Subject: Humanoid soccer robot for our league team

Hello,

We run the robotics course at a technical college and enter a team in adult-size robot soccer. We need a two-legged humanoid robot that walks, turns, finds the ball, kicks it and waves to the crowd afterwards. Partner colleges will play with it too, so we expect to order three a year.

It should stand between 1.1 and 1.4 m tall and weigh no more than 60 kg ready to play. It plays indoors on short carpet with a full-size ball, 220 mm across, and must see the ball right at its feet. We need 0.35 m/s walking speed and half an hour of play on one charge. Each hand should hold 0.5 kg, such as a small trophy.

Visitors stand close by. A button on the robot and a radio command must both stop it. After a stop it must not topple, and it must stay put with the power off. We want no loose cables outside. It wears team kit: a blue shirt and black shorts.

Between matches our two-person crew moves it on a hoist. The hoist's spreader bar carries two upright slings, which can be set 250 to 400 mm apart.

We can spend about 100,000 euros on each robot, parts and labour together. A small prototype machine shop will build it. There is no money for moulds or casting dies, and two fitters do all the assembly, so please don't count on special lifting or pressing equipment on the line.

Could you send us a proposal?

Regards,
The team manager

---

**1. What one leg must carry**

I budget 50 kg, which leaves 10 kg under the limit. Walking puts all of it on one leg, so the static cases are:

- Knee bent 40°: 50 × 9.81 × 0.270 × sin 20° = 45 Nm.
- Standing on the toe edge, 126 mm ahead of the ankle: 490 N × 0.126 = 62 Nm.
- Standing on the sole's side edge, 62 mm out: 30 Nm.
- Standing hip, sideways: about 39.5 kg hangs some 95 mm inboard, which is 37 Nm.

**2. Which axes soccer needs**

Each leg gets six: hip yaw, roll and pitch, knee, and ankle pitch and roll. Without hip yaw the robot could turn only by scuffing its soles on carpet. Each arm gets five and a grip, and the neck two, so there are 26 in all. A waist axis would help a kick, but its drive would take the belly, where the battery belongs.

Thigh and shank are 270 mm each and the ankle is 88 mm up. With the trunk and head, the robot stands 1,255 mm upright.

**3. Torque without play in the gears**

Half a degree of gear play at the hip moves the ankle 540 × 0.0087 = 4.7 mm, so I reject multi-stage planetary gearboxes. Strain wave reducers of 100:1 drive 24 axes, and a small gear motor closes each hand. Four reducer sizes and three frameless motor sizes cover the 24, which simplifies purchasing and spares.

| Axis | Needed, Nm | Rated / peak, Nm |
|---|---|---|
| Hip yaw (1.2 kg m² to 60°/s in 0.1 s) | 13 | 17 / 50 |
| Hip roll | 37 | 40 / 80 |
| Hip pitch (10.5 kg leg held forward, centre at 0.3 m) | 31 | 52 / 107 |
| Knee | 45 | 52 / 107 |
| Ankle pitch | 62, briefly | 52 / 107 |
| Ankle roll | 30, briefly | 17 / 50 |
| Shoulder pitch, roll (2.4 kg arm and load) | 8 | 10 / 28 |
| Elbow | 3 | 4.4 / 11 |
| Grip (4.9 N at 65 mm) | 0.3 | 0.5 / 1 |
| Neck tilt (1.6 kg at 55 mm) | 0.9 | 4.4 / 11 |

Arm twist, wrist and neck pan use the elbow's drive and carry no more. Link masses are estimates, so the hip roll's 3 Nm to spare isn't sure until the model's masses are added up.

On the largest size, eight M5 screws hold the output. At 9 Nm each gives about 10 kN, so friction holds 8 × 10 kN × 0.15 × 19 mm = 228 Nm, well over the 107 Nm peak.

**4. Legs that pass each other**

The hips are 150 mm apart. A knee motor in line with its reducer would reach at least 115 mm out from the leg's centre plane. Instead the hip pitch, knee and ankle pitch motors lie across the link and drive by toothed belt, and the covers end within 93 mm. The 18 and 24 tooth pulleys also add 1.33:1. Inside, the thigh covers reach 64 mm, so 22 mm remains between them, and 12 mm between the shoes.

Each pitch joint is a fork: the reducer on the outer cheek, a 6804 ball bearing in the inner one. Two webs close the thigh into a box.

A leg's whole tilting moment reaches the hip yaw axis. I part the reducer's bearing from a second one, a 6809, by a barrel. Their centres are about 44 mm apart, so the moment becomes a couple.

**5. Stopping without toppling**

Brakes on twelve leg axes would add length exactly where the legs are tight. Instead, a stop lowers the robot into a squat (hip 85°, knee 120°, ankle 54°) before the drives lose power. There its weight presses each pitch joint onto urethane-sleeved pins. The centre of mass should lie about 45 mm ahead of the ankles, within soles that run from 92 mm behind to 126 mm ahead. The knee is then 218 mm ahead of the ankle, so each knee pin carries about 245 N × 0.173 m / 0.041 m = 1.0 kN.

**6. Half an hour from the belly**

The drives should draw 20 A while walking, so 10 Ah at 38.4 V gives about half an hour for the drives alone. A lithium pack would be lighter, but the mass limit doesn't force it, and I prefer nickel-metal hydride in a robot that may fall near visitors. The 7.5 kg pack sits low in front and balances the computers and driver cards in the backpack. Indoor play allows open air inlets and two fans.

**7. Seeing the ball, landing softly**

Two cameras look ahead. A third, under the lid's brim, dips 55°, so with the head 35° down it looks straight at the floor before the toes. Under each foot plate, 5 mm of foam and 2 mm of rubber soften landings for the six-axis force sensor.

**8. Hanging past the head**

The head turns inside a circle of about 150 mm radius. The lifting eyes stand 163 mm from the neck's axis and 290 mm apart. Their 16 × 8 mm beam overhangs 29 mm: 245 N × 29 mm / 112 mm³ = 63 MPa at the screw hole, against about 500 MPa at yield.

**Making, at three robots a year**

- Frames: 7075-T6, milled from solid. Castings would need tooling. Pocket corners of 6.5 mm admit a 12 mm cutter, and many cheeks and crosses serve left and right.
- Motor housings, caps and shafts: turned, so bearing seats run true.
- Covers, palms and fingers: PA12, powder printed without moulds. Most limb covers are 2 mm thick and split into halves that clear the frame.
- Rack, battery tray and strap: 5052 sheet, laser cut and bent.
- Soles: foam and rubber, laser cut flat.
- Grip gears: brass, hobbed.
- Bought: reducers, motors, encoders, bearings, belts, force sensors, battery, computers, cameras, display, switches.

Harnesses run inside the frames and covers through slit bushes and clips, with 50 mm spare for every joint they cross, and end in locking plugs.

**Assembly and service**

1. Build each motor on the bench; draw trunnions into bare crosses and shank frames.
2. Build each leg from the yaw drive down, closing every fork with its inner cheek. Cover it and bolt it to the pelvis with four M5 screws.
3. Add battery tray, chest sides, neck, back cover, the back of the kit and the rack.
4. Plug in the harnesses through the empty chest, then fit battery, strap, chest cover and the front of the kit.
5. Add arms, lifting beam, backpack and head; zero the joints in a jig.

A leg comes off with its hip mount, after the battery and its tray, which cover two of the four screws. The battery comes out forwards once the shirt, chest cover, strap and two screws in the tray's sides are off, and is charged in place.

**Check against the brief**

The model that follows doesn't yet have the changes asked for below. The hip brakes, the knee plates, the grip pads, the lead sleeves and the larger pack hold up its release.

- Height 1.1 to 1.4 m: met, 1,255 mm.
- Mass under 60 kg: met, 50 kg budgeted, and 54 kg with the most that the larger pack and the brakes may add.
- Walking 0.35 m/s on short carpet: to be tested. A knee that bends 50° and straightens again within 0.5 s peaks at 314°/s. The motor's limit without load is 38.4 / 0.043 / 133 = 6.7 rad/s, or 384°/s, so the rated 350°/s holds only under light load. The torque left at 314°/s, with the battery sagging, has to be worked out.
- Half an hour: missed by the sum, and still to be tested. Computers and boards add about 2 A to the drives' 20 A, so non-stop walking lasts 10 Ah / 22 A = 27 minutes; only the pauses in play can stretch it to 30. The pack must hold more than 22 A × 0.5 h = 11 Ah plus what the hip brakes draw, aged too. Its space has to be worked out, and its weight: midway between the hips, pack and brakes may add only (40 − 37) Nm / (9.81 × 0.075 m) = 4 kg before the standing hip's roll drive passes its rated torque.
- Turning, finding the ball, kicking it and seeing it at the feet: to be tested.
- Waving: met, the shoulder lifts the arm by 150° and needs 8 Nm of its rated 10.
- 0.5 kg a hand: met on torque at the shoulder, 8 Nm against 10, but missed by the grip on a smooth upright stem. At a friction of 0.2 that takes 4.9 N / (2 × 0.2) × 0.065 m = 0.8 Nm, above the rated 0.5, so fingers and thumb need rubber pads: at a friction of 0.5, 0.3 Nm is enough.
- Stop by button and radio: met, both are in the stop circuit. Not toppling after a stop, and staying put unpowered: to be tested fore and aft, and missed sideways, where only friction in the roll reducers holds it. Both hip roll motors need spring-applied brakes: with both soles flat, these lock pelvis and legs into one frame, but they reach further back, where shorts and backpack must make room. As it can fall in play too, visitors stay behind a waist-high barrier. Arms raised, the robot reaches 993 + 490 = 1,483 mm from its soles, and a visitor leaning over at full stretch reaches about 1.5 m. The crew stops the robot by radio at the edge of the area of play, but in the second that this may take it walks on by 0.35 m. That makes 1.48 + 1.5 + 0.35 = 3.33 m, so the crew sets the barrier up 3.5 m outside that area. The brief has visitors standing close by, so whether this distance suits the team is still an open question.
- No loose cables outside: met except in the gaps at the neck and behind the knees, where held leads show and their slack can bow out. Fabric sleeves must keep it in.
- Slings 250 to 400 mm apart: met, 290 mm. The head must stay near level while hanging, so every stop must level it, which the stop sequence doesn't do yet, and the crew hoists the robot only after a stop.
- 100,000 euros: not costed. Quotes and the fitters' hours have to be added up before release. Few drive sizes, shared left and right frames and printed covers serve it.
- No moulds or dies: met.
- Blue shirt and black shorts: met, sewn from fabric and closed with hook-and-loop.
- Two fitters without special equipment on the line: met. A leg goes on by hand, and the finished robot is lifted with its battery out, at most (54 − 7.5) / 2 = 23 kg a fitter. A trunnion's 0.05 mm press fit takes about 3.5 kN, but no press: on the bench, an M8 threaded rod through its 10 mm bore draws it in, and a vice pushes the motor bearings on.

Still open: covers meet at some corners of the joint ranges, such as heel against calf, or chin against chest with the head turned and far down. The gait computer must refuse every command that leads into these, and its list of them has yet to be drawn up. Past about 62° of knee bend, the front of the knee opens and shows the frame. Every stop leaves it at 120°, where a finger in the gap would be crushed as the robot rises: a sliding plate must close it, and room for that has to be found.

design.py (build123d, millimetres) builds the pieces and their assembly, and ends with product, the parts list, where each made piece names the folder of its shop programs. Its other words: bodies: what moves as one, the first standing still; joins: how the copies of a body hold; joints: a tree, each at 0 in the pose drawn; stops: copies that meet at the end of a range; couples: gears, screws, belts and cables; cables: drawn only; order: each copy with the way it comes from, and how far; show: about six seconds of the product at work; slings: cloth or cord fast to two bodies; yearly: how many are made in a year; spec: the ratings, loads, sizes and flows of such a product; drives: what moves each axis; tools: tool points with their payload; balances: it walks, flies, swims or balances. Part 1 of 5:

FILE: design.py
"""A 26-axis soccer biped, 1.25 m tall and 50 kg.

Links are laid out with X forward, Y to the left and Z up, for the left limbs; the right ones are their mirror image.
"""
import math
from bisect import bisect
from collections import defaultdict
from functools import cache
from itertools import accumulate
from types import SimpleNamespace as Sizes

from build123d import *

# ---------------------------------------------------------------- skeleton
ANKLE_H, SHANK, THIGH, HIP_Y = 88, 270, 270, 75
SHOULDER_Y, SHOULDER_Z, UPPER_ARM, FOREARM = 185, 365, 175, 180
NECK_Z, NECK_X = 470, 40  # the tilt axis lies ahead of the pan axis, so that the chin clears the chest
X, Y, Z = Vector(1, 0, 0), Vector(0, 1, 0), Vector(0, 0, 1)

AXES = {
    "hip yaw": (Z, (-30, 30), 150, 17, 50), "hip roll": (X, (-20, 30), 150, 40, 80), "hip pitch": (-Y, (-45, 85), 250, 52, 107),
    "knee": (Y, (0, 120), 350, 52, 107), "ankle pitch": (Y, (-54, 35), 250, 52, 107), "ankle roll": (X, (-20, 20), 200, 17, 50),
    "shoulder pitch": (-Y, (-45, 150), 150, 10, 28), "shoulder roll": (X, (0, 90), 150, 10, 28), "arm twist": (Z, (-80, 80), 180, 4.4, 11),
    "elbow": (-Y, (0, 130), 180, 4.4, 11), "wrist": (Z, (-90, 90), 180, 4.4, 11), "grip": (-X, (0, 80), 120, 0.5, 1),
    "neck pan": (Z, (-70, 70), 120, 4.4, 11), "neck tilt": (Y, (-20, 45), 120, 4.4, 11),
}
SQUAT = {"hip pitch": AXES["hip pitch"][1][1], "knee": AXES["knee"][1][1], "ankle pitch": AXES["ankle pitch"][1][0]}  # its weight holds it on the stops here, with no power
POSE = {
    "left": {"hip roll": 3, "hip pitch": 44, "knee": 37, "ankle pitch": 6, "shoulder pitch": -13, "shoulder roll": 12, "elbow": 17, "grip": 70},
    "right": {"hip pitch": 11, "knee": 26, "ankle pitch": -15, "shoulder pitch": 10, "shoulder roll": 12, "elbow": 17, "grip": 70},
    "": {"neck pan": 0, "neck tilt": 2},
}

# ---------------------------------------------------------------- standard parts
PITCH = {2: 0.4, 2.5: 0.45, 3: 0.5, 4: 0.7, 5: 0.8, 6: 1}
CLEAR = {2: 2.4, 2.5: 2.9, 3: 3.4, 4: 4.5, 5: 5.5}
CAP_HEAD = {2: 3.8, 2.5: 4.5, 3: 5.5, 4: 7, 5: 8.5}  # ISO 4762
BUTTON_HEAD = {3: (5.7, 1.65), 4: (7.6, 2.2), 5: (9.5, 2.75)}  # ISO 7380
SUNK = Sizes(d=2, length=6, head=4.5, sink=5)  # ISO 10642, and its countersink
TAPPING = Sizes(d=2.9, length=9.5, head=5.5, head_h=2.4, pilot=2.3)
BEARINGS = {685: (5, 11, 5), 686: (6, 13, 5), 688: (8, 16, 5), 6804: (20, 32, 7), 6809: (45, 58, 7)}  # ISO 15: bore, outside, width
RING_EDGE = 0.3
LEAD_IN, SLIP, GLUE_GAP, PRESS = 0.5, 0.04, 0.04, 0.05
JOURNAL, END_PLAY = 0.005, 0.3  # journals are k5; the second bearing of a pair floats in its seat until it is bonded
CENTRED = 0.02  # the play of each fit between a reducer's case and its input shaft
SEATS = {n: (outside + (CENTRED if bore < 10 else GLUE_GAP), width) for n, (bore, outside, width) in BEARINGS.items()}  # outer rings are bonded in

# ---------------------------------------------------------------- drives
MOTORS = {  # kt: N m an ampere
    50: Sizes(od=50, length=23, rotor=30, hub=22, bearing=688, tip=18, can=56, leads=17, way=7, kt=0.043, torque=(0.54, 1.75), grams=(100, 35)),
    38: Sizes(od=38, length=22, rotor=22, hub=14, bearing=686, tip=14, can=43, leads=13, way=5.5, kt=0.1, torque=(0.23, 0.76), grams=(68, 21)),
    25: Sizes(od=25, length=15, rotor=14, hub=9, bearing=685, tip=11, can=30, leads=9.2, way=4.5, kt=0.1, torque=(0.063, 0.21), grams=(19, 6)),
}
SOCKETS = {  # each on its carrier and with its plug in: up to what radius, width, height and the length of the cable's clamp
    "Motor socket 50": Sizes(motor=50, reach=26, width=26, height=24, clamp=6, upright=True, grams=12, kind="upright AMASS MR30 (three poles of 30 A) and JST GH (four poles)"),
    "Angled motor socket 50": Sizes(motor=50, reach=34, width=28, height=8.5, clamp=6, upright=False, grams=12, kind="angled AMASS MR30PW (three poles of 30 A) and JST GH (four poles)"),
    "Motor socket 38": Sizes(motor=38, reach=25, width=13, height=10, clamp=5, upright=False, grams=4, kind="angled Molex Nano-Fit, eight poles of 7 A in two rows"),
    "Motor socket 25": Sizes(motor=25, reach=18, width=17, height=4.5, clamp=4, upright=False, grams=2, kind="side-entry Molex Pico-Lock 1.5, seven poles of 2.5 A"),
}
HOOD = Sizes(reach=18, width=10, height=7, way=4, play=0.3, axes=("shoulder roll", "ankle roll"))  # no finger reaches these two caps: their leads are potted in, and end in plugs further on
COUPLING = Sizes(length=28, width=13, t=10, lug=5, lug_t=3, screw=11, at=(-16, -156), lean=45)  # the ankle roll lead's plug and socket, on the shank's inner cheek
REDUCERS = {  # cup: where the component set's long cup ends, and the output flange with its bearing begins
    20: Sizes(od=70, length=38, ring=24, cup=31, pilot=58, bore=50, pcd=64, count=12, bolt=3, boss=24, out_pcd=38, out_count=10, out_bolt=5, dowel=5, pad=5, motor=50, torque=(52, 107), grams=(450, 160, 90)),
    17: Sizes(od=62, length=36, ring=24, cup=29, pilot=50, bore=43, pcd=56, count=8, bolt=3, boss=20, out_pcd=32, out_count=6, out_bolt=4, dowel=2.5, pad=6, motor=38, torque=(31, 70), grams=(350, 135, 55)),
    14: Sizes(od=55, length=33, ring=23, cup=26, pilot=43, bore=37, pcd=49, count=8, bolt=3, boss=14, out_pcd=25, out_count=4, out_bolt=4, dowel=2.5, pad=6, motor=38, torque=(10, 28), grams=(270, 95, 35)),
    11: Sizes(od=40, length=29, ring=20, cup=22, pilot=30, bore=27, pcd=35, count=4, bolt=2.5, boss=10, out_pcd=17, out_count=4, out_bolt=3, dowel=2.5, pad=5, motor=25, torque=(5, 11), grams=(120, 45, 15)),
}
RATIO = 100
CASE_SCREW = {20: 35, 17: 35, 14: 35, 11: 30}
OUTPUT_SCREW = {20: "Screw M5x12", 17: "Screw M4x12", 14: "Screw M4x12", 11: "Screw M3x10"}  # class 12.9; eight M5 at 9 N m hold 228 N m by friction alone
RING_T = {20: 8, 17: 8, 14: 8, 11: 6}
OUTPUT = Sizes(boss_h=3, dowel_h=4, dowel_play={2.5: 0.1, 5: 0.02}, thread=7.5, lip=2.5, hub=18)
HOUSING = Sizes(flange=4, spigot=2, stator_z=-6, cap=9, lid=2, flat=0.5, flat_z=3)
CAP = Sizes(hub=1.5, hub_wall=1.2, room=3.5, screw_z=5.8, angles=(60, 180, 300), thread=4.4)  # from the stator's end; its leads lie in the room
ENCODER = Sizes(gap=0.5, length=26, width=15, holes=21, d=11, h=6, magnet=3, magnet_h=2)
BOARD_T = 1.6
BELT = Sizes(pitch=5, teeth=59, width=9, back=1.7, line=0.57, small=18, large=24, groove=3.2, groove_depth=2.2, face=10, flange=1, gap=1)  # HTD 5M
PULLEY_R = {n: n * BELT.pitch / math.tau for n in (BELT.small, BELT.large)}
BELT_SPAN = 94.9
TAKE_UP = Sizes(travel=3, side=0.3, angles=(30, 150, 210, 330))  # a belt's motor slides in its seat; its screws are reached from outside

# ---------------------------------------------------------------- leg frames
OUT_Y, IDLE = 29, 30  # output face of a pitch reducer; the face of a cross that carries a trunnion
IN_Y = OUT_Y + REDUCERS[20].length
TRUNNION = Sizes(shank=16, shank_l=7.5, collar=23, collar_l=11, bore=10, lip=28)
FORK = IDLE + TRUNNION.collar_l
CHEEK = Sizes(outer_t=8, inner_t=9, seat=2, r=38, neck=24, inner_r=22, fillet=12, floor=3, rib=5, solid=65)
WEB = Sizes(x=37, t=8, length=70, screws=26, floor=2.5, rim=12)
SHIN = Sizes(half=24, top=-62, bottom=-135, lug=8, lug_r=27, crotch=-48, wall=9, web=3, screw_x=15, screw_z=(-72, -125), cover_z=-55, clip=(-34, -90), cradle=8.5)
CROSS = Sizes(half=27, rear=37, wall=8, access=9, corner=6.5, ring_t=7, dowel_depth=6)
ANKLE_WAY = Sizes(x=13, t=5, way_d=16, bundle=14)  # upright through the ankle's cross, for the roll motor's and the force sensor's leads
YOKE = Sizes(hip=66, hip_t=10, ankle=55, ankle_t=8, width=48, cheek_r=21, screws=13)
HIP_WAY = Sizes(t=RING_T[20], z=46, way_d=18, bundle=16)  # the leg's harness passes the yoke's post over the roll axis, where no cover swings
STOP = Sizes(d=16, length=10.5, d_thread=6, thread=8, hip=(32, 42), knee=(41, 23), ankle=(29, 34))  # radius and angle: of the pin on each cross from +x, of the knee's from the thigh
MOUNT = Sizes(ear_x=42, ear_y=14, ear_r=8, r=33, barrel=48, thread=8)  # the barrel parts the yaw axis's two bearings
YAW_SHAFT = Sizes(d=42, collar=48, bore=14, holes=5, pin=6)
SENSOR = Sizes(d=64, h=22, pcd=48, pilot=20)  # built to order, slim enough for the shoe
FOOT = Sizes(heel=-92, toe=126, half=62, t=12, floor=4, cushion=5, tread=2, rib=5, heel_r=22, toe_r=40, screws=(-62, 72), heel_pad=-42, toe_pad=55)
THIGH_COVER_SCREWS = {-1: [(x, -THIGH / 2) for x in (-27, 27)]}
THIGH_COVER_SCREWS[1] = THIGH_COVER_SCREWS[-1] + [(0, -47), (0, 47 - THIGH)]  # an outer cover is also screwed down inside each belt's loop
SHANK_COVER_SCREWS = {1: [(0, -84), (0, 47 - SHANK)], -1: [(0, -84), (0, -113)]}
CLIP = Sizes(width=10, t=3, reach=12, band=8, wall=1.5, stand=7)
THIGH_CLIPS, SHANK_CLIP = {13: -88, 11: -168}, (7, -208)  # bundle's diameter, and the height of the screw in the inner cheek
TIE = Sizes(width=3.6, t=1, bundles={"Arm": 7, "Forearm": 3}, z=20)  # round a motor's can, so far from its reducer
MAIN_TIE = Sizes(bundle=12, z=178)  # round each hip yaw motor: the battery's leads on the left, the contactor's on the right
CAP_SCREW_Z = -33

# ---------------------------------------------------------------- torso, arm and neck frames
PELVIS = Sizes(z=YOKE.hip + REDUCERS[17].length - REDUCERS[17].ring, t=10, rear=-88, front=114, half=112, screws=(-76, -25, 50), dowel=15, way=(-67, HIP_Y), way_d=30, bundle=21)
CHEST = Sizes(t=8, top=408, front_low=70, front_high=30, screws=(-82, -45, 20), dowel=-60, rack_z=(108, 385), rim=16, way=(-24, SHOULDER_Z - 24), way_d=16, bundle=10)
BUSH = Sizes(flange=1.5, flange_t=1, grip=0.4, slit=0.2, strip=1)
TORSO_COVER_SCREWS = {1: [(56, 125), (40, 290)], -1: [(-78, 126), (-78, 300)]}
BRACKET_C = {14: 16, 11: 16}
TWIST_Z = 118
ARM_COVER_SCREWS = {1: [(0, -60), (0, -84)], -1: [(-9, -41), (9, -41)]}
FOREARM_COVER_SCREWS = {1: (-70, -135), -1: (-52, -88)}
HEAD_BEAM = Sizes(x=-4, z=74, width=27, t=10, half=70, socket=4)
EYE = Sizes(x=-75, y=145, collar=12, collar_h=10, ring=26, wire=6, thread=8)  # outside the circle that the level head sweeps, for the slings of a spreader bar
BEAM = Sizes(half=152, width=16, t=8)  # carries the eyes, across the top of both chest sides
BATTERY = Sizes(x0=40, x1=112, half=96, h=200, screw_z=40)
TRAY = Sizes(t=2, r=2, h=56, screws=[(x, y) for x in (58, 98) for y in (-40, 40)], foot=3)
STRAP = Sizes(t=3, r=3, z=252, h=40, depth=85, screw_x=40, screw_pitch=24, battery_y=60)  # holds the battery's top to both chest sides
RACK = Sizes(t=3, r=3, half=143, z0=100, z1=428, depth=42, screw_x=-116, screw_z={-1: (120, 215), 1: (270, 405)})
MAIN_CLIP = Sizes(bundle=13, x=-62, y=-25)  # under the neck plate, for the contactor's two leads
MAIN_WAY = Sizes(t=RACK.t, z=CHEST.top - CHEST.t - CLIP.stand - MAIN_CLIP.bundle / 2, way_d=18, bundle=12)  # their own bush, in the rack
CARD = Sizes(count=13, pitch=16, length=110, height=90, z=300, x=-97, slot=2, grip=3, play=0.8, lead_in=(5, 1))  # play: over a card that stands in the lower guide
GUIDE = Sizes(half=106, t=12, screws=(-96, 0, 96), bar=2, bar_h=16, bar_screws=(-70, 70), rim=14)
FAN = Sizes(side=60, t=15, holes=50, y=55, x=-150)
COMPUTER = Sizes(w=116, h=104, depth=96, y=64, z=170, holes=(76, 80))
POWER = Sizes(w=150, h=90, z=176, holes=[(x, y) for x in (-70, 70) for y in (-40, 40)] + [(0, -40), (0, 9)], lift=8)
CONTACTOR = Sizes(w=56, h=44, depth=40, y=-76, z=390, holes=46)
RADIO = Sizes(w=56, h=40, depth=20, y=20, z=390, holes=46)
VOLTS = 38.4
GYRO = Sizes(side=44, h=32, holes=32, x=-5)

# ---------------------------------------------------------------- hand
HAND = Sizes(rear=-39, front=24, wall=4, motor_wall=5, palm=-18, back=14, knuckle=-70, shaft=4, flat=0.5, screws=[(-26, -14), (14, -55)], boss=9, skin=2.5, bar=7.2)
GEARS = Sizes(module=0.7, thumb=36, motor=24, knuckle=18, x=24.5, width=4, backlash=0.06)  # the idler is like the motor's gear
IDLER_Z = HAND.knuckle + GEARS.module * (GEARS.knuckle + GEARS.motor) / 2
GRIP_Z = IDLER_Z + GEARS.module * GEARS.motor
THUMB_Z = GRIP_Z + GEARS.module * (GEARS.motor + GEARS.thumb) / 2
GRIP_MOTOR = Sizes(d=22, length=52, holes=16, shaft_l=9.5)
LEAD_NOTCH = Sizes(x=-24, y=-16.5, width=6, reach=7, depth=8)  # the grip motor's lead enters the palm beyond the sweep of the forearm bracket's foot
COLLAR = Sizes(d=8, length=5)
FINGER = Sizes(width=12.5, pitch=13.4, first=-28.1, r=6.5, mid_r=6, tip_r=5, near=34, far=26, tongue=5, relief=7, pin=2.5, play=0.25, edge=2.5, tendon=0.5, tendon_x=3.6, groove=1.4, knot=2.4)
THUMB = Sizes(x=FINGER.first + 2.5 * FINGER.pitch, width=16, r=7, root=30, tip=16, lean=3, bend=12, rest=105, hub=8, slot=-36)  # at full grip its tip meets those of the first two fingers

# ---------------------------------------------------------------- covers: rows of z, x0, x1, y0, y1 and fullness
WALL, SEAM, CLOTH = 2, 0.2, 1
BOSS = Sizes(d=10, floor=3, well=6.4, rib=30)
PEG = Sizes(d=3, length=4, boss=8, boss_l=6, inset=4.5, play=0.6)  # pegs keep a seam in line; their holes are ISO 273 coarse
GROOVE = Sizes(width=1.2, depth=0.8)
LEG_SEAMS = Sizes(shin=42, thigh=32, thigh_z=(5, 75))  # of the plates in front, from the leg's middle; the thigh's plate stands over the knee
LEG_MID = 10
KNEE_R, ANKLE_R, HIP_R = 46, 43, 44
THIGH_ROWS = [(-THIGH, -KNEE_R, KNEE_R + 1.5, -59, 90, 6), (-200, -53, 54, -62, 91, 6), (-135, -55, 56, -64, 91, 6), (-70, -52, 53, -62, 91, 6), (0, -HIP_R, HIP_R, -58, 90, 6)]
SHANK_ROWS = [(-SHANK, -ANKLE_R, ANKLE_R, -58, 90, 6), (-225, -55, 44, -58, 91, 5.5), (-175, -65, 45, -60, 91, 5.2), (-120, -68, 45, -62, 89, 5), (-78, -54, 46, -61, 87, 5.5), (-36, -26, 47, -60, 86, 6)]
HIP_GAP = [(-80, 60), (80, 60), (80, -54), (-3, -54), (-30, -100), (-80, -100)]
KNEE_GAP = [(80, 6), (0, 6), (0, 60), (-40, 108), (-80, 108), (-80, -60), (80, -60)]
KNEE_SCOOP = [(-80, -12), (-42, -12), (-42, 18), (-28, 35), (-28, 63), (-38, 88), (-67, 123), (-80, 123)]
CALF_TOP = [(0, 0), (0, -36), (-80, -82), (-80, 0)]
KNEE_DRUM = Sizes(r=42, upto=70, y0=-40, y1=63, screws=(-12, 14), seams=(-12, 36), cross_seams=(16, -14), slot=(16, 3), slot_at=8)
ANKLE_NOTCH = Sizes(half=40, front=58, rear=79, flare=(53, -12), flare_z=4)
SIDE_CAP = Sizes(d=62, h=2.5, hole=9, wells=44, well=4, well_depth=2)
REAR_CAP = Sizes(r=34.5, start=-44, end=-94, edge=14)
FRONT_CAP = Sizes(r=33, start=32, end=67, edge=18, apron=(62, 24, -44))  # the apron reaches down to the shoe: its front, half width and hem
SHOE_ROWS = [(-80, 68, -13, 4.5), (-30, 69, -24, 4.5), (30, 69, -34, 4), (66, 69, -46, 4), (96, 69, -56, 4.2)]  # x, half width, top, fullness
SHOE = Sizes(heel=20, toe=39, wall=3, rail=17)
SHOE_THROAT = [(-56, 0), (-42, -48), (-26, -69), (28, -69), (44, -50), (56, 0)]
TORSO_ROWS = [(92, -200, 124, -130, 130, 7), (295, -200, 124, -130, 130, 7), (340, -200, 108, -130, 130, 7), (376, -200, 66, -130, 130, 7), (400, -200, 51, -130, 130, 7)]
TORSO = Sizes(edge=12, shoulder_hole=80, neck_hole=76, back_wall=3.3, stud=(-77, 130, 110), stud_d=20)  # the back cover is an open arch, and needs the thicker wall
PACK = Sizes(front=-92, rear=-262, half=152, corner=42, top=454, top_rear=432, bottom=6, taper_z=112, taper=22, edge=16, notch=(-128, 96), wall=3, split=246)
PACK_DISH = Sizes(r=96, slope=40, h=40)  # a cone about the neck's axis, in which the back of the head turns when it looks up
PACK_GROOVES = Sizes(first=114, pitch=15, count=9, width=5, depth=1.5, vent=90)
PACK_RECESS = Sizes(x0=-218, x1=-132, z0=303, z1=388, depth=5, slot=13)
PACK_WINDOW = Sizes(z=222, w=62, h=28, depth=14, stop=-14, switch=15)
BUTTONS = {"Stop button": (24, 22), "Main switch": (14, 11)}  # head and height: the stop button stands out of its pocket, the switch lies guarded in it
PACK_PORT = Sizes(x=-172, z=46, socket=20)  # the left one takes the charger's plug
PANEL_HOLE = 16.2
PACK_FOOT = Sizes(x=-160, y=122, d=26, h=13)
HEAD = Sizes(half=97, front=55, top=135, side=[(55, 135), (55, -30), (-30, -37), (-95, -7), (-132, 35), (-132, 135)], chin=13, wall=2.5, ear=(-20, 40), ear_d=100, neck=(-88, 36, 48))
LID = Sizes(front=68, rear=-140, half=104, front_h=22, rear_h=9, edge=4, peak=45, peak_x=(-78, 14), peak_t=5, screws=[(x, y) for x in (-95, 20) for y in (-88, 88)], lug=(10, 14, 24), lug_screw=-16)
BALL_CAMERA = Sizes(d=8, length=12, x=61, dip=55, way=6, way_z=9)  # looks down from under the lid's brim, past the chest
FACE = Sizes(x0=44, x1=52.5, tongue=3, half=87.5, z0=-25, z=59, w=168, h=126, r=36, lens=14, lens_y=30, lens_z=-15.5, lens_screws=24)
DISPLAY = Sizes(w=172, h=130, flange=2.5, t=12, screen=6, screws=(158, 116))
UPPER_ARM_ROWS = [(-124, -37, 40, -37, 37, 2.8), (-70, -44, 42, -38, 38, 3), (-20, -58, 42, -37, 37, 3.4), (17, -58, 42, -37, 37, 3.4)]
UPPER_ARM_COVER = Sizes(edge=20, slot=(14, 25.5), slot_z=-56)
FOREARM_ROWS = [(-FOREARM + 2, -35, 35, -36, 36, 2.3), (-130, -42, 41, -42, 42, 2.4), (-60, -47, 44, -47, 47, 2.6), (0, -48, 44, -49, 49, 2.8), (48, -47, 42, -48, 48, 2.8)]
ELBOW_SCOOP = [(-22, 60), (-22, 30), (8, 8), (23, -24), (27, -72), (42, -95), (70, -95), (70, 60)]
ELBOW_PANEL = (-36, 2, -36, 14, 6)  # the seam of a panel in the forearm's outer side; its lower side runs on round the cover
ELBOW_DRUM = Sizes(r=27, y0=-45, way=[(-40, 40), (-8, 40), (-8, 20), (40, -28), (40, -40), (-40, -40)])
HAND_ROWS = [(-72, -45, 35, -60, 20, 5), (-50, -46, 35, -60, 23, 5), (-16, -46, 34, -60, 24, 5), (-0.5, -46, 32, -60, 23, 5)]

# ---------------------------------------------------------------- clothes
SHIRT_ROWS = [(40, -200, 129, -137, 137, 7), (110, -200, 128, -137, 137, 7), (134, -200, 139, -136, 136, 7), (200, -200, 138, -135, 135, 7), (297, -200, 132, -135, 135, 7), (342, -200, 114, -135, 135, 7), (378, -200, 71, -135, 135, 7), (402, -200, 56, -135, 135, 7)]
SHIRT = Sizes(hem=67, rear=-66, edge=15, armhole=42, side=138, collar=42, top=419, stud=(20, 135.7, 140), stud_d=16)
SLEEVE_ROWS = [(-135, -66, 66, -22, 93, 2.4), (-100, -64, 64, -26, 84, 2.4), (-68, -60, 60, -40, 73, 2.6), (-30, -56, 56, -80, 59, 3.2), (17, -56, 56, -100, 49, 3.6)]
SLEEVE = Sizes(x=-8, hem=-104, cuff=13, edge=29, inner=-49.9)
SEAT_ROWS = [(-130, -116, 118, -177, 177, 5), (-50, -127, 124, -177, 177, 5), (8, -127, 126, -176, 176, 5), (40, -126.5, 126, -167, 167, 5.5), (57, -122, 125, -136, 136, 6.3), (74, -122, 124, -131.5, 131.5, 7), (100, -122, 124, -131.5, 131.5, 7)]
SEAT = Sizes(waist=91, seam=52, front_hem=-6, rear_hem=-115, stud=(20, 177, -90), stud_d=10)
SHORTS_ROWS = [(-260, -98, 60, -85, 85, 4.5), (-190, -104, 62, -82.2, 82.2, 5.2), (-120, -92, 63, -82.2, 82.2, 5.4), (-60, -76, 62, -81.5, 81.5, 6), (-10, -66, 60, -80, 80, 6)]
SHORTS = Sizes(y=14, hem={1: -226, -1: -246}, top={1: -24, -1: -70})
TAPE = Sizes(w=14, h=24, t=4, x=22, shirt_z=230, waist_z=82, thigh_z=-160)  # hook-and-loop pads


# ================================================================ features
SUB = Mode.SUBTRACT
LOW, HIGH = (Align.CENTER, Align.CENTER, Align.MIN), (Align.CENTER, Align.CENTER, Align.MAX)


def face(origin, normal, x_dir=None):
    """A work plane whose normal points out of the material."""
    return Plane(origin, x_dir or (Y if abs(normal.X) > 0.9 else X), normal)


def circle(pcd, count):
    return [(pcd / 2 * math.cos(a), pcd / 2 * math.sin(a)) for a in (math.tau * (k + 0.5) / count for k in range(count))]


def corners(w, h):
    return [(x * w / 2, y * h / 2) for x in (-1, 1) for y in (-1, 1)]


def turned(r, angle):
    return r * math.cos(math.radians(angle)), r * math.sin(math.radians(angle))


def block(x0, x1, y0, y1, z0, z1, mode=Mode.ADD):
    with Locations(((x0 + x1) / 2, (y0 + y1) / 2, (z0 + z1) / 2)):
        Box(abs(x1 - x0), abs(y1 - y0), abs(z1 - z0), mode=mode)


def studs(plane, spots, d, height, mode=Mode.ADD):
    with Locations(*[plane.location * Pos(*s) for s in spots]):
        Cylinder(d / 2, height, align=LOW, mode=mode)


def holes(plane, spots, d, depth):
    with Locations(*[plane.location * Pos(*s) for s in spots]):
        Cylinder(d / 2, depth, align=HIGH, mode=SUB)


def tapped(plane, spots, d, depth):
    """Blind threads, with three pitches of core hole under them."""
    holes(plane, spots, d, depth)
    holes(plane, spots, round(d - PITCH[d], 2), depth + 3 * PITCH[d])


def seat(plane, spots, d, depth):
    """A bore with a lead-in."""
    holes(plane, spots, d, depth)
    with Locations(*[plane.location * Pos(*s) for s in spots]):
        Cone(d / 2, d / 2 + LEAD_IN, LEAD_IN, align=HIGH, mode=SUB)


def lathe(profile, mode=Mode.ADD, plane=Plane.XY):
    """Revolves (radius, height) points about the plane's normal."""
    outline = Face(Wire.make_polygon([plane.from_local_coords((r, 0, z)) for r, z in profile]))
    revolve(outline, Axis(plane.origin, plane.z_dir), mode=mode)


def prism(plane, outline, start, end, mode=Mode.ADD):
    """Extrudes a sketch, or a list of corners, between two heights over the plane."""
    sketch = Face(Wire.make_polygon(outline)) if isinstance(outline, list) else outline
    extrude(plane.offset(start).location * sketch, end - start, dir=plane.z_dir, mode=mode)


def beside(outline, y0, y1, mode=Mode.ADD):
    """Extrudes an outline in (x, z) from y0 to y1."""
    prism(Plane.XZ, outline, -y1, -y0, mode)


def rounded_outline(points, r):
    with BuildSketch() as sketch:
        Polygon(*points, align=None)
        fillet(sketch.vertices(), r)
    return sketch.sketch


def window(x0, x1, y0, y1, r):
    return rounded_outline([(x0, y0), (x1, y0), (x1, y1), (x0, y1)], r)


def keyhole(r, width, length, blend=0):
    """A disc at the origin, on a post that runs along +y."""
    with BuildSketch() as sketch:
        Circle(r)
        Rectangle(width, length, align=(Align.CENTER, Align.MIN))
        if blend:
            fillet([v for v in sketch.vertices() if abs(abs(v.X) - width / 2) < 1e-3 and 0 < v.Y < r], blend)
    return sketch.sketch


def loop(large, small, span):
    """What a band encloses round two discs: the large one at the origin, the small one on +x."""
    lean = math.degrees(math.acos((large - small) / span))
    a, b = Vector(turned(large, lean)), Vector(turned(small, lean)) + X * span
    with BuildSketch() as sketch:
        with BuildLine():
            ThreePointArc(a, (-large, 0), (a.X, -a.Y))
            Line((a.X, -a.Y), (b.X, -b.Y))
            ThreePointArc((b.X, -b.Y), (span + small, 0), b)
            Line(b, a)
        make_face()
    return sketch.sketch


def d_shape(d, flat):
    with BuildSketch() as sketch:
        Circle(d / 2)
        with Locations((d - flat, 0)):
            Rectangle(d, d, mode=SUB)
    return sketch.sketch


def output_spots(size):
    """The screws of a reducer's output; the thick dowel of size 20 takes the place of two."""
    spots = circle(REDUCERS[size].out_pcd, REDUCERS[size].out_count)
    return spots[1:-1] if size == 20 else spots


def dowel_hole(size):
    return REDUCERS[size].dowel + OUTPUT.dowel_play[REDUCERS[size].dowel]


def output_pad(plane, size, wall, dowel_depth=None):
    """Pilot bore, dowel hole and screw holes of a face that bolts to a reducer's output."""
    g = REDUCERS[size]
    seat(plane, [(0, 0)], g.boss, wall)
    holes(plane, [(g.out_pcd / 2, 0)], dowel_hole(size), dowel_depth or wall)
    holes(plane, output_spots(size), CLEAR[g.out_bolt], wall)


def case_ring(plane, size, wall):
    """H7 pilot bore and tapped holes of a face that carries a reducer's case."""
    g = REDUCERS[size]
    seat(plane, [(0, 0)], g.pilot, wall)
    holes(plane, circle(g.pcd, g.count), g.bolt, wall)


def idler_seat(plane, spots, wall):
    seat(plane, spots, SEATS[6804][0], SEATS[6804][1] + END_PLAY)
    holes(plane, spots, TRUNNION.lip, wall)


def overhang(size):
    """From the face that carries a reducer to its output face."""
    return REDUCERS[size].length - REDUCERS[size].ring


def journal(number):
    return (BEARINGS[number][0] + JOURNAL) / 2


def hexagon(across):
    return [turned(across / math.sqrt(3), 60 * k) for k in range(6)]


def mirrored(part):
    with BuildPart() as other:
        add(mirror(part, Plane.XZ, mode=Mode.PRIVATE))
    return other.part


# ================================================================ sculpted bodies
def section(x, y0, y1, z0, z1, n, mid, side):
    """The outline across X: y0 to y1 wide at height mid, z0 to z1 high; n = 2 is an ellipse, 6 nearly square."""
    y, half, edges = (y0 + y1) / 2, (y1 - y0) / 2, []
    for high in (z1 - mid, z0 - mid):
        turns = [k * math.pi / 400 for k in range(401)]
        fine = [(y + half * math.copysign(abs(math.cos(t)) ** (2 / n), math.cos(t)), mid + high * (math.sin(t) ** (2 / n) if 0 < k < 400 else 0)) for k, t in enumerate(turns)]
        run = [0, *accumulate(math.dist(a, b) for a, b in zip(fine, fine[1:]))]
        spots = [(bisect(run, s := run[-1] * k / 14) - 1, s) for k in range(1, 14)]
        between = [[a + (b - a) * (s - run[i]) / (run[i + 1] - run[i]) for a, b in zip(fine[i], fine[i + 1])] for i, s in spots]
        ways = [Vector(0, 0, way * math.copysign(run[-1] / 14, high)) for way in (1, -1)]
        edges.append(Edge.make_spline([Vector(x, *p) for p in (fine[0], *between, fine[-1])], ways, parameters=list(range(15)), scale=False))
    return Wire([edges[side < 0], Edge.make_line((x, y0, mid), (x, y1, mid))] if side else edges)


def closed_end(row, depth, how):
    """Rows from the tip of an end to its full section: a "barrel" about Z, or "flat" with an edge of that radius."""
    x, y0, y1, z0, z1, n, mid = row
    y, out = (y0 + y1) / 2, []
    for angle in range(6, 91, 12):
        along, f = turned(1, angle)
        fy, fz, edge = (f, 1 - (1 - f) ** 4 / 2, 0) if how == "barrel" else (1, 1, abs(depth) * (1 - f))
        out.append((x - depth * along, y + (y0 - y) * fy + edge, y + (y1 - y) * fy - edge, mid + (z0 - mid) * fz + edge, mid + (z1 - mid) * fz - edge, n, mid))
    return out


def evenly(rows):
    """Rows at even steps, on curves that pass through the given ones and never overshoot them."""
    steps = [math.hypot(b[0] - a[0], max(abs(v - u) for u, v in zip(a[1:5], b[1:5]))) for a, b in zip(rows, rows[1:])]
    rates = [[(v - u) / h for u, v in zip(a, b)] for a, b, h in zip(rows, rows[1:], steps)]
    slopes = [rates[0], *([2 * p * q / (p + q) if p * q > 0 else 0 for p, q in zip(a, b)] for a, b in zip(rates, rates[1:])), rates[-1]]
    out, count = [], min(max(round(2 * sum(steps) / min(steps)), 8), 30)
    for i in range(count):
        s, k = i * sum(steps) / (count - 1), 0
        while k < len(steps) - 1 and s > steps[k]:
            s, k = s - steps[k], k + 1
        t, h = s / steps[k], steps[k]
        out.append([(1 + 2 * t) * (1 - t) ** 2 * a + t * (1 - t) ** 2 * h * p + t * t * (3 - 2 * t) * b + t * t * (t - 1) * h * q for a, b, p, q in zip(rows[k], rows[k + 1], slopes[k], slopes[k + 1])])
    return out


def lofted(rows, mid, side, wall=0, start=None, end=None, at=Plane.XY):
    """The half (side 1 or -1) of a smooth solid along X, or with wall the room inside it. start, end: (depth, kind) of a closed end beyond the rows."""
    rows = evenly([(*r, mid) for r in rows])
    if wall:
        pairs = [(rows[max(k - 1, 0)], rows[min(k + 1, len(rows) - 1)]) for k in range(len(rows))]
        rows = [[r[0], *(r[i] + wall * math.hypot(1, (b[i] - a[i]) / (b[0] - a[0])) * (1 if i % 2 else -1) for i in range(1, 5)), *r[5:]] for r, (a, b) in zip(rows, pairs)]
        rows[0][0] -= 0.2 * (not start)
        rows[-1][0] += 0.2 * (not end)
    runs = ([closed_end(rows[0], start[0] - wall, start[1])] if start else []) + [rows] + ([closed_end(rows[-1], wall - end[0], end[1])[::-1]] if end else [])
    lofts = [Solid.make_loft([at * section(*r[:6], mid + side * (SEAM - bool(wall)), side) for r in run]) for run in runs]
    return lofts[0].fuse(*lofts[1:]) if start or end else lofts[0]


def flank(rows, mid, side, wall=0, **ends):
    """The outer (1) or inner (-1) half of an upright cover."""
    return lofted(rows, mid, side, wall, at=Plane.ZX, **ends)


def facing(rows, mid, side, wall=0, **ends):
    """The front (1) or rear (-1) half of an upright cover."""
    return lofted([(z, -y1, -y0, x0, x1, n) for z, x0, x1, y0, y1, n in rows], mid, side, wall, at=Plane((0, 0, 0), Z, X), **ends)


def hollow(room, plane, spots):
    """Hollows a cover, and leaves screw bosses that stand on the plane."""
    add(room.cut(*[Solid.make_cylinder(BOSS.d / 2, 200, Plane(plane.location * Pos(*s))) for s in spots]), mode=SUB)
    studs(plane.offset(-1), spots, CLEAR[3], BOSS.floor + 2, SUB)
    studs(plane.offset(BOSS.floor), spots, BOSS.well, 200, SUB)


def pegged(room, plane, spots):
    """Leaves bosses in a cover's room, on the seam's plane, which faces the half with the pegs."""
    return room.cut(*[Solid.make_cylinder(PEG.boss / 2, 2 * PEG.boss_l, Plane(plane.location * Pos(*s, -PEG.boss_l))) for s in spots])


def pegs(plane, spots, side):
    if side > 0:
        studs(plane.offset(-PEG.length), spots, PEG.d, PEG.length + 1)
    else:
        holes(plane, spots, PEG.d + PEG.play, PEG.boss_l)


def rim_spots(rows, front, rear):
    """Places for pegs just inside a flank's seam, at these rows."""
    return [(rows[k][2] - PEG.inset, rows[k][0]) for k in front] + [(rows[k][1] + PEG.inset, rows[k][0]) for k in rear]


def on_side(y, side):
    """A plane at y that faces outward or inward, and a function from (x, z) to its own coordinates."""
    return face((0, y, 0), Y * side), lambda spots: [(x, -side * z) for x, z in spots]


# ================================================================ standard parts
def make_screw(d, length):
    with BuildPart() as screw:
        r = CAP_HEAD[d] / 2
        lathe([(0, -length), (d / 2, -length), (d / 2, 0), (r, 0), (r, d), (0, d)])
        with BuildSketch(Plane.XY.offset(d)):
            RegularPolygon(0.46 * d, 6)
        extrude(amount=-d / 2, mode=SUB)
    return screw.part


def make_button_screw(d, length):
    head, h = BUTTON_HEAD[d]
    with BuildPart() as screw:
        lathe([(0, -length), (d / 2, -length), (d / 2, 0), (head / 2, 0), (head / 2, 0.15 * h), (0.38 * head, 0.65 * h), (0.22 * head, h), (0, h)])
        with BuildSketch(Plane.XY.offset(h)):
            RegularPolygon(0.34 * d, 6)
        extrude(amount=-0.6 * h, mode=SUB)
    return screw.part


def make_sunk_screw():
    s = SUNK
    with BuildPart() as screw:
        lathe([(0, -s.length), (s.d / 2, -s.length), (s.d / 2, (s.d - s.head) / 2), (s.head / 2, 0), (0, 0)])
        prism(Plane.XY, hexagon(1.3), -0.8, 0, SUB)
    return screw.part


def make_tapping_screw():
    t = TAPPING
    with BuildPart() as screw:
        lathe([(0, -t.length), (0.3, -t.length), (t.d / 2, 2.3 - t.length), (t.d / 2, 0), (t.head / 2, 0), (t.head / 2, 1.3), (1.8, t.head_h), (0, t.head_h)])
    return screw.part


def make_pin(d, length, align=LOW):
    with BuildPart() as pin:
        Cylinder(d / 2, length, align=align)
    return pin.part


def make_bearing_ring(number, inner):
    bore, outside, width = BEARINGS[number]
    split = bore + 0.32 * (outside - bore)
    with BuildPart() as ring:
        Cylinder((split if inner else outside) / 2, width, align=LOW)
        Cylinder((bore if inner else split + 0.1) / 2, width, align=LOW, mode=SUB)
        chamfer(ring.edges().filter_by(GeomType.CIRCLE).group_by(SortBy.RADIUS)[0 if inner else -1], RING_EDGE)
    return ring.part


# ================================================================ drives: z = 0 is the reducer's input face, the output is at +z
def race(g):
    """Radius and height of the crossed-roller path."""
    return g.bore / 2 - 1, (g.cup + g.length - 1) / 2


def make_reducer_case(size):
    g = REDUCERS[size]
    r, z = race(g)
    floor = g.cup + 0.2
    with BuildPart() as case:
        lathe([(g.bore / 2, 0), ((g.od - CENTRED) / 2, 0), ((g.od - CENTRED) / 2, g.ring), (g.pilot / 2 - SLIP / 2, g.ring), (g.pilot / 2 - SLIP / 2, g.length - 1),
               (r + 0.03, g.length - 1), (r + 0.03, z + 1.54), (r + 1.57, z), (r + 0.03, z - 1.54), (r + 0.03, floor), (g.bore / 2, floor)])
        holes(Plane.XY.offset(g.ring), circle(g.pcd, g.count), CLEAR[g.bolt], g.ring)
    return case.part


def output_threads(size):
    g = REDUCERS[size]
    spots = [(g.out_bolt, s, OUTPUT.thread) for s in output_spots(size)] + [(3, (0, 0, OUTPUT.boss_h), 8)] * (size == 17)
    return [(d, Vector(s) + Z * g.length, depth) for d, s, depth in spots]


def make_flexspline(size):
    """The thin cup with the output flange, its pilot and its dowel."""
    g = REDUCERS[size]
    r, z = race(g)
    floor, cup, boss = g.cup, g.bore / 2 - 0.2, (g.boss - SLIP) / 2
    with BuildPart() as output:
        lathe([(cup - 0.6, OUTPUT.lip), (cup, OUTPUT.lip), (cup, floor), (r, floor), (r, z - 1.5), (r + 1.5, z), (r, z + 1.5), (r, g.length), (boss, g.length),
               (boss, g.length + OUTPUT.boss_h), (0, g.length + OUTPUT.boss_h), (0, floor), (r - 1, floor), (cup - 0.6, floor - 1)])
        studs(Plane.XY.offset(g.length), [(g.out_pcd / 2, 0)], g.dowel, OUTPUT.dowel_h)
        for d, at, depth in output_threads(size):
            holes(Plane(at), [(0, 0)], d, depth)
        if size == 20:  # a hub with the seat of a pulley shaft's second bearing
            hub = Plane.XY.offset(MOTORS[g.motor].tip + 1)
            studs(hub, [(0, 0)], OUTPUT.hub, floor - hub.origin.Z)
            studs(hub, [(0, 0)], SEATS[686][0], SEATS[686][1] + END_PLAY, SUB)
            studs(hub, [(0, 0)], BEARINGS[686][1] - 2, BEARINGS[686][2] + 1, SUB)
    return output.part


def make_wave_generator(size):
    g = REDUCERS[size]
    m = MOTORS[g.motor]
    z0, z1, r, d = HOUSING.flat_z, m.tip - 2, g.bore / 2 - 0.85, BEARINGS[m.bearing][0]
    with BuildPart() as cam:
        lathe([(0, z0), (r, z0), (r, z1 - 2), (r - 4, z1 - 2), (r - 4, z0 + 3), (d / 2 + 2.5, z0 + 3), (d / 2 + 2.5, z1), (0, z1)])
        prism(Plane.XY, d_shape(d + SLIP, HOUSING.flat), z0, z1, SUB)
    return cam.part


def stator_end(m):
    return HOUSING.stator_z - m.length


def make_stator(motor):
    m = MOTORS[motor]
    z0, z1, r, bore, winding = stator_end(m), HOUSING.stator_z, (m.od - GLUE_GAP) / 2, m.rotor / 2 + 0.3, 3
    with BuildPart() as stator:
        lathe([(bore + 1, z0), (r - 1, z0), (r - 1, z0 + winding), (r, z0 + winding), (r, z1 - RING_EDGE), (r - RING_EDGE, z1), (bore + 1, z1), (bore, z1 - winding), (bore, z0 + winding)])
    return stator.part


def make_rotor(motor):
    m = MOTORS[motor]
    with BuildPart() as rotor:
        lathe([(m.hub / 2, stator_end(m) + 2), (m.rotor / 2, stator_end(m) + 2), (m.rotor / 2, HOUSING.stator_z - 2), (m.hub / 2, HOUSING.stator_z - 2)])
    return rotor.part


def cap_screws(m, r):
    """Planes at a radius, facing outward, on the three screws that hold a motor's cap."""
    return [face((*turned(r, angle), stator_end(m) - CAP.screw_z), Vector(turned(1, angle)), Z) for angle in CAP.angles]


def housing_profile(size):
    """Outside from the front to the flange's rim, outside from the rear, and inside from the rear."""
    g = REDUCERS[size]
    m = MOTORS[g.motor]
    outside, width = SEATS[m.bearing]
    z, spigot, rim, c = stator_end(m), (g.bore - CENTRED) / 2, (g.od - SLIP) / 2, LEAD_IN
    lip = BEARINGS[m.bearing][1] / 2 - 1
    front = [(spigot - c, HOUSING.spigot), (spigot, HOUSING.spigot - c), (spigot, 0), (rim, 0)]
    rear = [(m.can / 2, z - HOUSING.cap), (m.can / 2, -HOUSING.flange), (rim, -HOUSING.flange)]
    inside = [(m.od / 2 + c, z - HOUSING.cap), (m.od / 2, z - HOUSING.cap + c), (m.od / 2, HOUSING.stator_z), (m.od / 2 - 2, HOUSING.stator_z),
              (m.od / 2 - 2, 1 - width), (outside / 2 + c, 1 - width), (outside / 2, 1 - width + c), (outside / 2, 1), (lip, 1), (lip, HOUSING.spigot)]
    return front, rear, inside


MOTOR_SCREWS = [turned(REDUCERS[20].pcd / 2, angle) for angle in TAKE_UP.angles]


def make_motor_housing(size):
    g = REDUCERS[size]
    m = MOTORS[g.motor]
    front, rear, inside = housing_profile(size)
    with BuildPart() as housing:
        lathe(front + rear[::-1] + inside)
        for plane in cap_screws(m, m.can / 2):
            lathe([(0, 0), (SUNK.sink / 2, 0), (CLEAR[2] / 2, (CLEAR[2] - SUNK.sink) / 2), (CLEAR[2] / 2, -SUNK.length), (0, -SUNK.length)], SUB, plane)
        holes(Plane.XY, circle(g.pcd, g.count), CLEAR[g.bolt], HOUSING.flange)
        if size == 20:  # it may drive a belt
            holes(Plane.XY, MOTOR_SCREWS, g.bolt, HOUSING.flange)
    return housing.part


def cap_profile(motor):
    """Outside and inside from the front."""
    m = MOTORS[motor]
    outside, width = SEATS[m.bearing]
    z, spigot, c = stator_end(m), (m.od - CENTRED) / 2, LEAD_IN
    hub, lip, floor = BEARINGS[m.bearing][1] / 2 + CAP.hub_wall, BEARINGS[m.bearing][1] / 2 - 1, z - 2 - width - END_PLAY
    outer = [(hub, z - CAP.hub), (hub, z - CAP.room), (spigot - c, z - CAP.room), (spigot, z - CAP.room - c), (spigot, z - HOUSING.cap), (m.can / 2, z - HOUSING.cap), (m.can / 2, cap_back(m))]
    inside = [(outside / 2 + c, z - CAP.hub), (outside / 2, z - CAP.hub - c), (outside / 2, floor), (lip, floor), (lip, cap_back(m))]
    return outer, inside


def cap_back(m):
    return stator_end(m) - HOUSING.cap - HOUSING.lid


ENCODER_SCREWS = [(0, side * ENCODER.holes / 2) for side in (-1, 1)]


def make_motor_cap(motor):
    """Is pushed straight on over the stator's leads, which pass through it to the socket."""
    m = MOTORS[motor]
    outer, inside = cap_profile(motor)
    back = face((0, 0, cap_back(m)), -Z)
    with BuildPart() as cap:
        lathe(outer + inside[::-1])
        tapped(back, ENCODER_SCREWS, 2, 5)
        holes(back, [(m.leads, 0)], m.way, HOUSING.cap + HOUSING.lid)
        for plane in cap_screws(m, m.od / 2):
            tapped(plane, [(0, 0)], SUNK.d, CAP.thread)
    return cap.part


SOCKET_X = ENCODER.width / 2 + ENCODER.gap
NECK_L = HOUSING.cap + HOUSING.lid - CAP.room


def cable_mouth(piece):
    """Where the cable leaves a socket's clamp, and its way."""
    k = SOCKETS[piece]
    return (Vector(MOTORS[k.motor].leads, 0, k.height + k.clamp), Z) if k.upright else (Vector(k.reach + k.clamp, 0, k.height / 2), X)


def make_motor_socket(piece):
    """For the phases and the encoder, with the cable's locking plug in it; its neck is bonded into the cap, whose back is at z = 0."""
    k = SOCKETS[piece]
    m, (mouth, way) = MOTORS[k.motor], cable_mouth(piece)
    with BuildPart() as socket:
        prism(Plane.XY, window(SOCKET_X, k.reach, -k.width / 2, k.width / 2, 2), 0, k.height)
        studs(face(mouth, -way), [(0, 0)], min(k.height, 2 * m.way) - 0.5, k.clamp + 1)
        studs(face((0, 0, 0), -Z), [(m.leads, 0)], m.way - GLUE_GAP, NECK_L)
    return socket.part


def make_lead_hood():
    """Covers the joints between a size 38 motor's wires and its lead, which leaves by the side or by the top; it is filled with resin."""
    h, m = HOOD, MOTORS[38]
    with BuildPart() as hood:
        prism(Plane.XY, window(SOCKET_X, h.reach, -h.width / 2, h.width / 2, 2), 0, h.height)
        studs(face((0, 0, 0), -Z), [(m.leads, 0)], m.way - h.play, NECK_L)  # lines the cap's hole
        holes(face((h.reach, 0, h.height / 2), X), [(0, 0)], h.way, h.reach)
        holes(Plane.XY.offset(h.height), [(m.leads, 0)], h.way + h.play, h.height / 2)
        holes(Plane.XY.offset(h.height), [(m.leads, 0)], h.way - 1, h.height + NECK_L)
    return hood.part


def make_lead_coupling():
    """Plug and socket lie along x, on z = 0; the socket's housing has a lug for one screw."""
    c = COUPLING
    with BuildPart() as coupling:
        Box(c.length, c.width, c.t, align=LOW)
        prism(Plane.XY, Pos(0, c.screw) * Rot(0, 0, 180) * keyhole(c.lug, 2 * c.lug, c.screw), 0, c.lug_t)
        holes(Plane.XY.offset(c.lug_t), [(0, c.screw)], CLEAR[3], c.lug_t)
    return coupling.part


def shaft_profile(motor):
    """From the tip and from the tail, each up to the rotor's collar."""
    m = MOTORS[motor]
    width = BEARINGS[m.bearing][2]
    r, z, hub, c = journal(m.bearing), stator_end(m), (m.hub - GLUE_GAP) / 2, LEAD_IN
    tip = [(r - c, m.tip), (r, m.tip - c), (r, 1 - width), (r + 0.8, 1 - width), (r + 0.8, HOUSING.stator_z), (m.hub / 2 + 1, HOUSING.stator_z)]
    tail = [(r - 0.3, z - 9), (r, z - 8.7), (r, z - 2), (r + 0.8, z - 2), (r + 0.8, z + 1), (hub - c, z + 1), (hub, z + 1 + c), (hub, HOUSING.stator_z - 2), (m.hub / 2 + 1, HOUSING.stator_z - 2)]
    return tip, tail


def make_rotor_shaft(motor):
    m = MOTORS[motor]
    tip, tail = shaft_profile(motor)
    r = BEARINGS[m.bearing][0] / 2
    with BuildPart() as shaft:
        lathe([(0, m.tip), *tip, *tail[::-1], (0, tail[0][1])])
        block(r - HOUSING.flat, r + 1, -r, r, HOUSING.flat_z, m.tip, SUB)
        holes(face((0, 0, tail[0][1]), -Z), [(0, 0)], ENCODER.magnet + 0.05, ENCODER.magnet_h / 2)
    return shaft.part


def make_encoder():
    """Reads the magnet in the rotor's tail, and counts its turns without a battery, also while the power is off."""
    e = ENCODER
    with BuildPart() as encoder:
        prism(Plane.XY, window(-e.width / 2, e.width / 2, -e.length / 2, e.length / 2, 3), 0, BOARD_T)
        Cylinder(e.d / 2, e.h, align=LOW)
        holes(Plane.XY.offset(BOARD_T), ENCODER_SCREWS, 2.2, BOARD_T)
    return encoder.part


PULLEY_Z = CHEEK.outer_t - CHEEK.seat + BELT.gap  # from the input face to a pulley's near end
PULLEY_L = BELT.face + BELT.flange


def pulley_shaft_profile():
    r, small, tip, c = journal(688), journal(686), MOTORS[50].tip + 1, LEAD_IN
    end = -PULLEY_Z - PULLEY_L
    inner = [(small - c, tip + 5), (small, tip + 5 - c), (small, tip), (r - 0.3, tip), (r, tip - 0.3), (r, HOUSING.flat_z), (r + 1, HOUSING.flat_z)]
    outer = [(r - c, end), (r, end + c), (r, 0), (r + 1, 0)]
    return inner, outer


def make_pulley_shaft():
    inner, outer = pulley_shaft_profile()
    r = BEARINGS[688][0] / 2
    with BuildPart() as shaft:
        lathe([(0, inner[0][1]), *inner, *outer[::-1], (0, outer[0][1])])
        block(r - HOUSING.flat, r + 1, -r, r, HOUSING.flat_z, inner[0][1], SUB)
        block(r - HOUSING.flat, r + 1, -r, r, outer[0][1], -PULLEY_Z, SUB)
    return shaft.part

def make_pulley(teeth):
    """One flange, at z = 0. The D-shaped bore carries the torque, bedded in retaining compound; a set screw lies in one groove."""
    tip, bore = round(PULLEY_R[teeth] - BELT.line, 1), BEARINGS[688][0] + GLUE_GAP
    with BuildPart() as pulley:
        with BuildSketch(Plane.XY.offset(BELT.flange)):
            Circle(tip)
            with PolarLocations(tip - BELT.groove_depth + BELT.groove / 2 + 2, teeth):
                SlotCenterToCenter(4, BELT.groove, mode=SUB)
        extrude(amount=BELT.face)
        Cylinder(tip + 2, BELT.flange, align=LOW)
        prism(Plane.XY, d_shape(bore, HOUSING.flat), 0, PULLEY_L, SUB)
        holes(face((tip, 0, BELT.flange + BELT.face / 2), X), [(0, 0)], 3, tip)
    return pulley.part


def make_belt():
    """The large pulley's axis is at the origin, the small one's on +x."""
    with BuildPart() as belt:
        for grow, mode in ((BELT.back, Mode.ADD), (0, SUB)):
            large, small = (round(PULLEY_R[n] - BELT.line, 1) + grow for n in (BELT.large, BELT.small))
            prism(Plane.XY, loop(large, small, BELT_SPAN), -BELT.width / 2, BELT.width / 2, mode)
    return belt.part


def trunnion_profile():
    t, c = TRUNNION, LEAD_IN
    r, shank, end = journal(6804), (t.shank + PRESS) / 2, t.collar_l + BEARINGS[6804][2]
    return ([(r - c, end), (r, end - c), (r, t.collar_l), (t.collar / 2, t.collar_l)],
            [(shank - c, -t.shank_l), (shank, 1 - t.shank_l), (shank, 0), (t.collar / 2, 0)])


def make_trunnion():
    pin, shank = trunnion_profile()
    with BuildPart() as trunnion:
        lathe([(TRUNNION.bore / 2, pin[0][1]), *pin, *shank[::-1], (TRUNNION.bore / 2, shank[0][1])])
    return trunnion.part


# ================================================================ leg frames
EARS = corners(2 * MOUNT.ear_x, 2 * MOUNT.ear_y)
TOP = Plane.XY


def make_hip_mount():
    """A barrel with the yaw reducer on top and the second bearing in its foot; a leg comes off with it."""
    g, m, t = REDUCERS[17], MOUNT, RING_T[17]
    top = TOP.offset(m.barrel)
    with BuildPart() as mount:
        with BuildSketch() as outline:
            Circle(m.r)
            RectangleRounded(2 * (m.ear_x + m.ear_r), 2 * (m.ear_y + m.ear_r), m.ear_r)
            fillet([v for v in outline.vertices() if abs(v.X) < 30 and abs(v.Y) > 1], CHEEK.fillet)
        extrude(amount=-t)
        studs(TOP, [(0, 0)], g.od - SLIP, m.barrel)
        seat(top, [(0, 0)], g.pilot, m.barrel + t)
        seat(face((0, 0, -t), -Z), [(0, 0)], SEATS[6809][0], SEATS[6809][1] + END_PLAY)
        tapped(top, circle(g.pcd, g.count), g.bolt, m.thread)
        holes(TOP, EARS, 5, t)
    return mount.part


YAW_BEARING_Z = overhang(17) - RING_T[17]  # over the hip yoke


def yaw_shaft_profile():
    """From the top and from the pilot, each up to the bearing's collar; and the bore that takes the reducer's pilot."""
    y, g, c = YAW_SHAFT, REDUCERS[17], LEAD_IN
    r, pilot, top, seat_top = journal(6809), (g.boss - SLIP) / 2, MOUNT.barrel, YAW_BEARING_Z + BEARINGS[6809][2] + 1
    upper = [(y.d / 2, top), (y.d / 2, seat_top), (r - c, seat_top), (r, seat_top - c), (r, YAW_BEARING_Z), (y.collar / 2, YAW_BEARING_Z)]
    lower = [(pilot - c, -OUTPUT.boss_h), (pilot, c - OUTPUT.boss_h), (pilot, 0), (y.collar / 2, 0)]
    return upper, lower, [(g.boss / 2 + c, top), (g.boss / 2, top - c), (g.boss / 2, top - OUTPUT.boss_h - 1)]


def make_yaw_shaft():
    """Stands between the yaw reducer's output and the hip yoke, whose screws pass through it."""
    y, g, top = YAW_SHAFT, REDUCERS[17], TOP.offset(MOUNT.barrel)
    upper, lower, recess = yaw_shaft_profile()
    with BuildPart() as shaft:
        lathe([*upper, *lower[::-1], (y.bore / 2, lower[0][1]), (y.bore / 2, recess[-1][1]), *recess[::-1]])
        holes(top, circle(g.out_pcd, g.out_count), y.holes, MOUNT.barrel)
        holes(top, [(g.out_pcd / 2, 0)], dowel_hole(17), OUTPUT.dowel_h + 1)
        holes(face((0, 0, 0), -Z), [(g.out_pcd / 2, 0)], dowel_hole(17), y.pin)
    return shaft.part


ROLL_SEAT = -CROSS.rear - overhang(20)
YOKE_END = FORK + CHEEK.seat
YOKE_SCREWS = [(side * YOKE.screws, 0) for side in (-1, 1)]


def make_hip_yoke():
    g, under = REDUCERS[17], YOKE.hip - YOKE.hip_t
    with BuildPart() as yoke:
        block(ROLL_SEAT, YOKE_END, -YOKE.width / 2, YOKE.width / 2, under, YOKE.hip)
        prism(Plane.YZ, keyhole(REDUCERS[20].od / 2 + 1, YOKE.width, YOKE.hip, CHEEK.fillet), ROLL_SEAT, ROLL_SEAT + RING_T[20])
        case_ring(face((ROLL_SEAT, 0, 0), -X), 20, RING_T[20])
        holes(face((ROLL_SEAT, 0, HIP_WAY.z), -X), [(0, 0)], HIP_WAY.way_d, HIP_WAY.t)
        output_pad(face((0, 0, YOKE.hip), Z), 17, YOKE.hip_t)
        holes(face((0, 0, under), -Z), circle(g.out_pcd, g.out_count), 8, YOKE.hip_t - g.pad)
        tapped(face((YOKE_END, 0, under + YOKE.hip_t / 2), X), YOKE_SCREWS, 4, 11)
    return yoke.part


def yoke_cheek(reach, bar):
    """The front cheek of a roll yoke: the post runs along +y, z = 0 is its inner face."""
    inner = face((0, 0, 0), -Z, -X)
    prism(TOP, keyhole(YOKE.cheek_r, 2 * YOKE.cheek_r, reach), 0, CHEEK.inner_t)
    block(-YOKE.width, YOKE.width, reach - bar, reach, 0, CHEEK.seat, SUB)
    idler_seat(inner, [(0, 0)], CHEEK.inner_t)
    holes(inner, [(x, reach - bar / 2) for x, _ in YOKE_SCREWS], CLEAR[4], CHEEK.inner_t)


def make_hip_cheek():
    with BuildPart() as cheek:
        yoke_cheek(YOKE.hip, YOKE.hip_t)
        prism(TOP, window(-13, 13, 24, YOKE.hip - YOKE.hip_t - 8, 6.5), 0, CHEEK.inner_t, SUB)
    return cheek.part


def make_ankle_cheek():
    with BuildPart() as cheek:
        yoke_cheek(YOKE.ankle, YOKE.ankle_t)
        holes(TOP.offset(CHEEK.inner_t), [(0, -CAP_SCREW_Z)], 3, CHEEK.inner_t)
    return cheek.part


def across(output, far, gap, dowel_depth=None):
    """A size 20 pad on one face; on the opposite one the driver's holes and a trunnion's bore."""
    g = REDUCERS[20]
    output_pad(output, 20, CROSS.wall, dowel_depth)
    holes(far, output_spots(20), CROSS.access, gap - g.pad)
    seat(far, [(0, 0)], TRUNNION.shank, TRUNNION.shank_l + 2)


def pitch_faces(dowel):
    """The face for a pitch reducer's output, whose dowel lies this way, and the idle face."""
    return face((0, OUT_Y, 0), Y, dowel), face((0, -IDLE, 0), -Y, dowel)
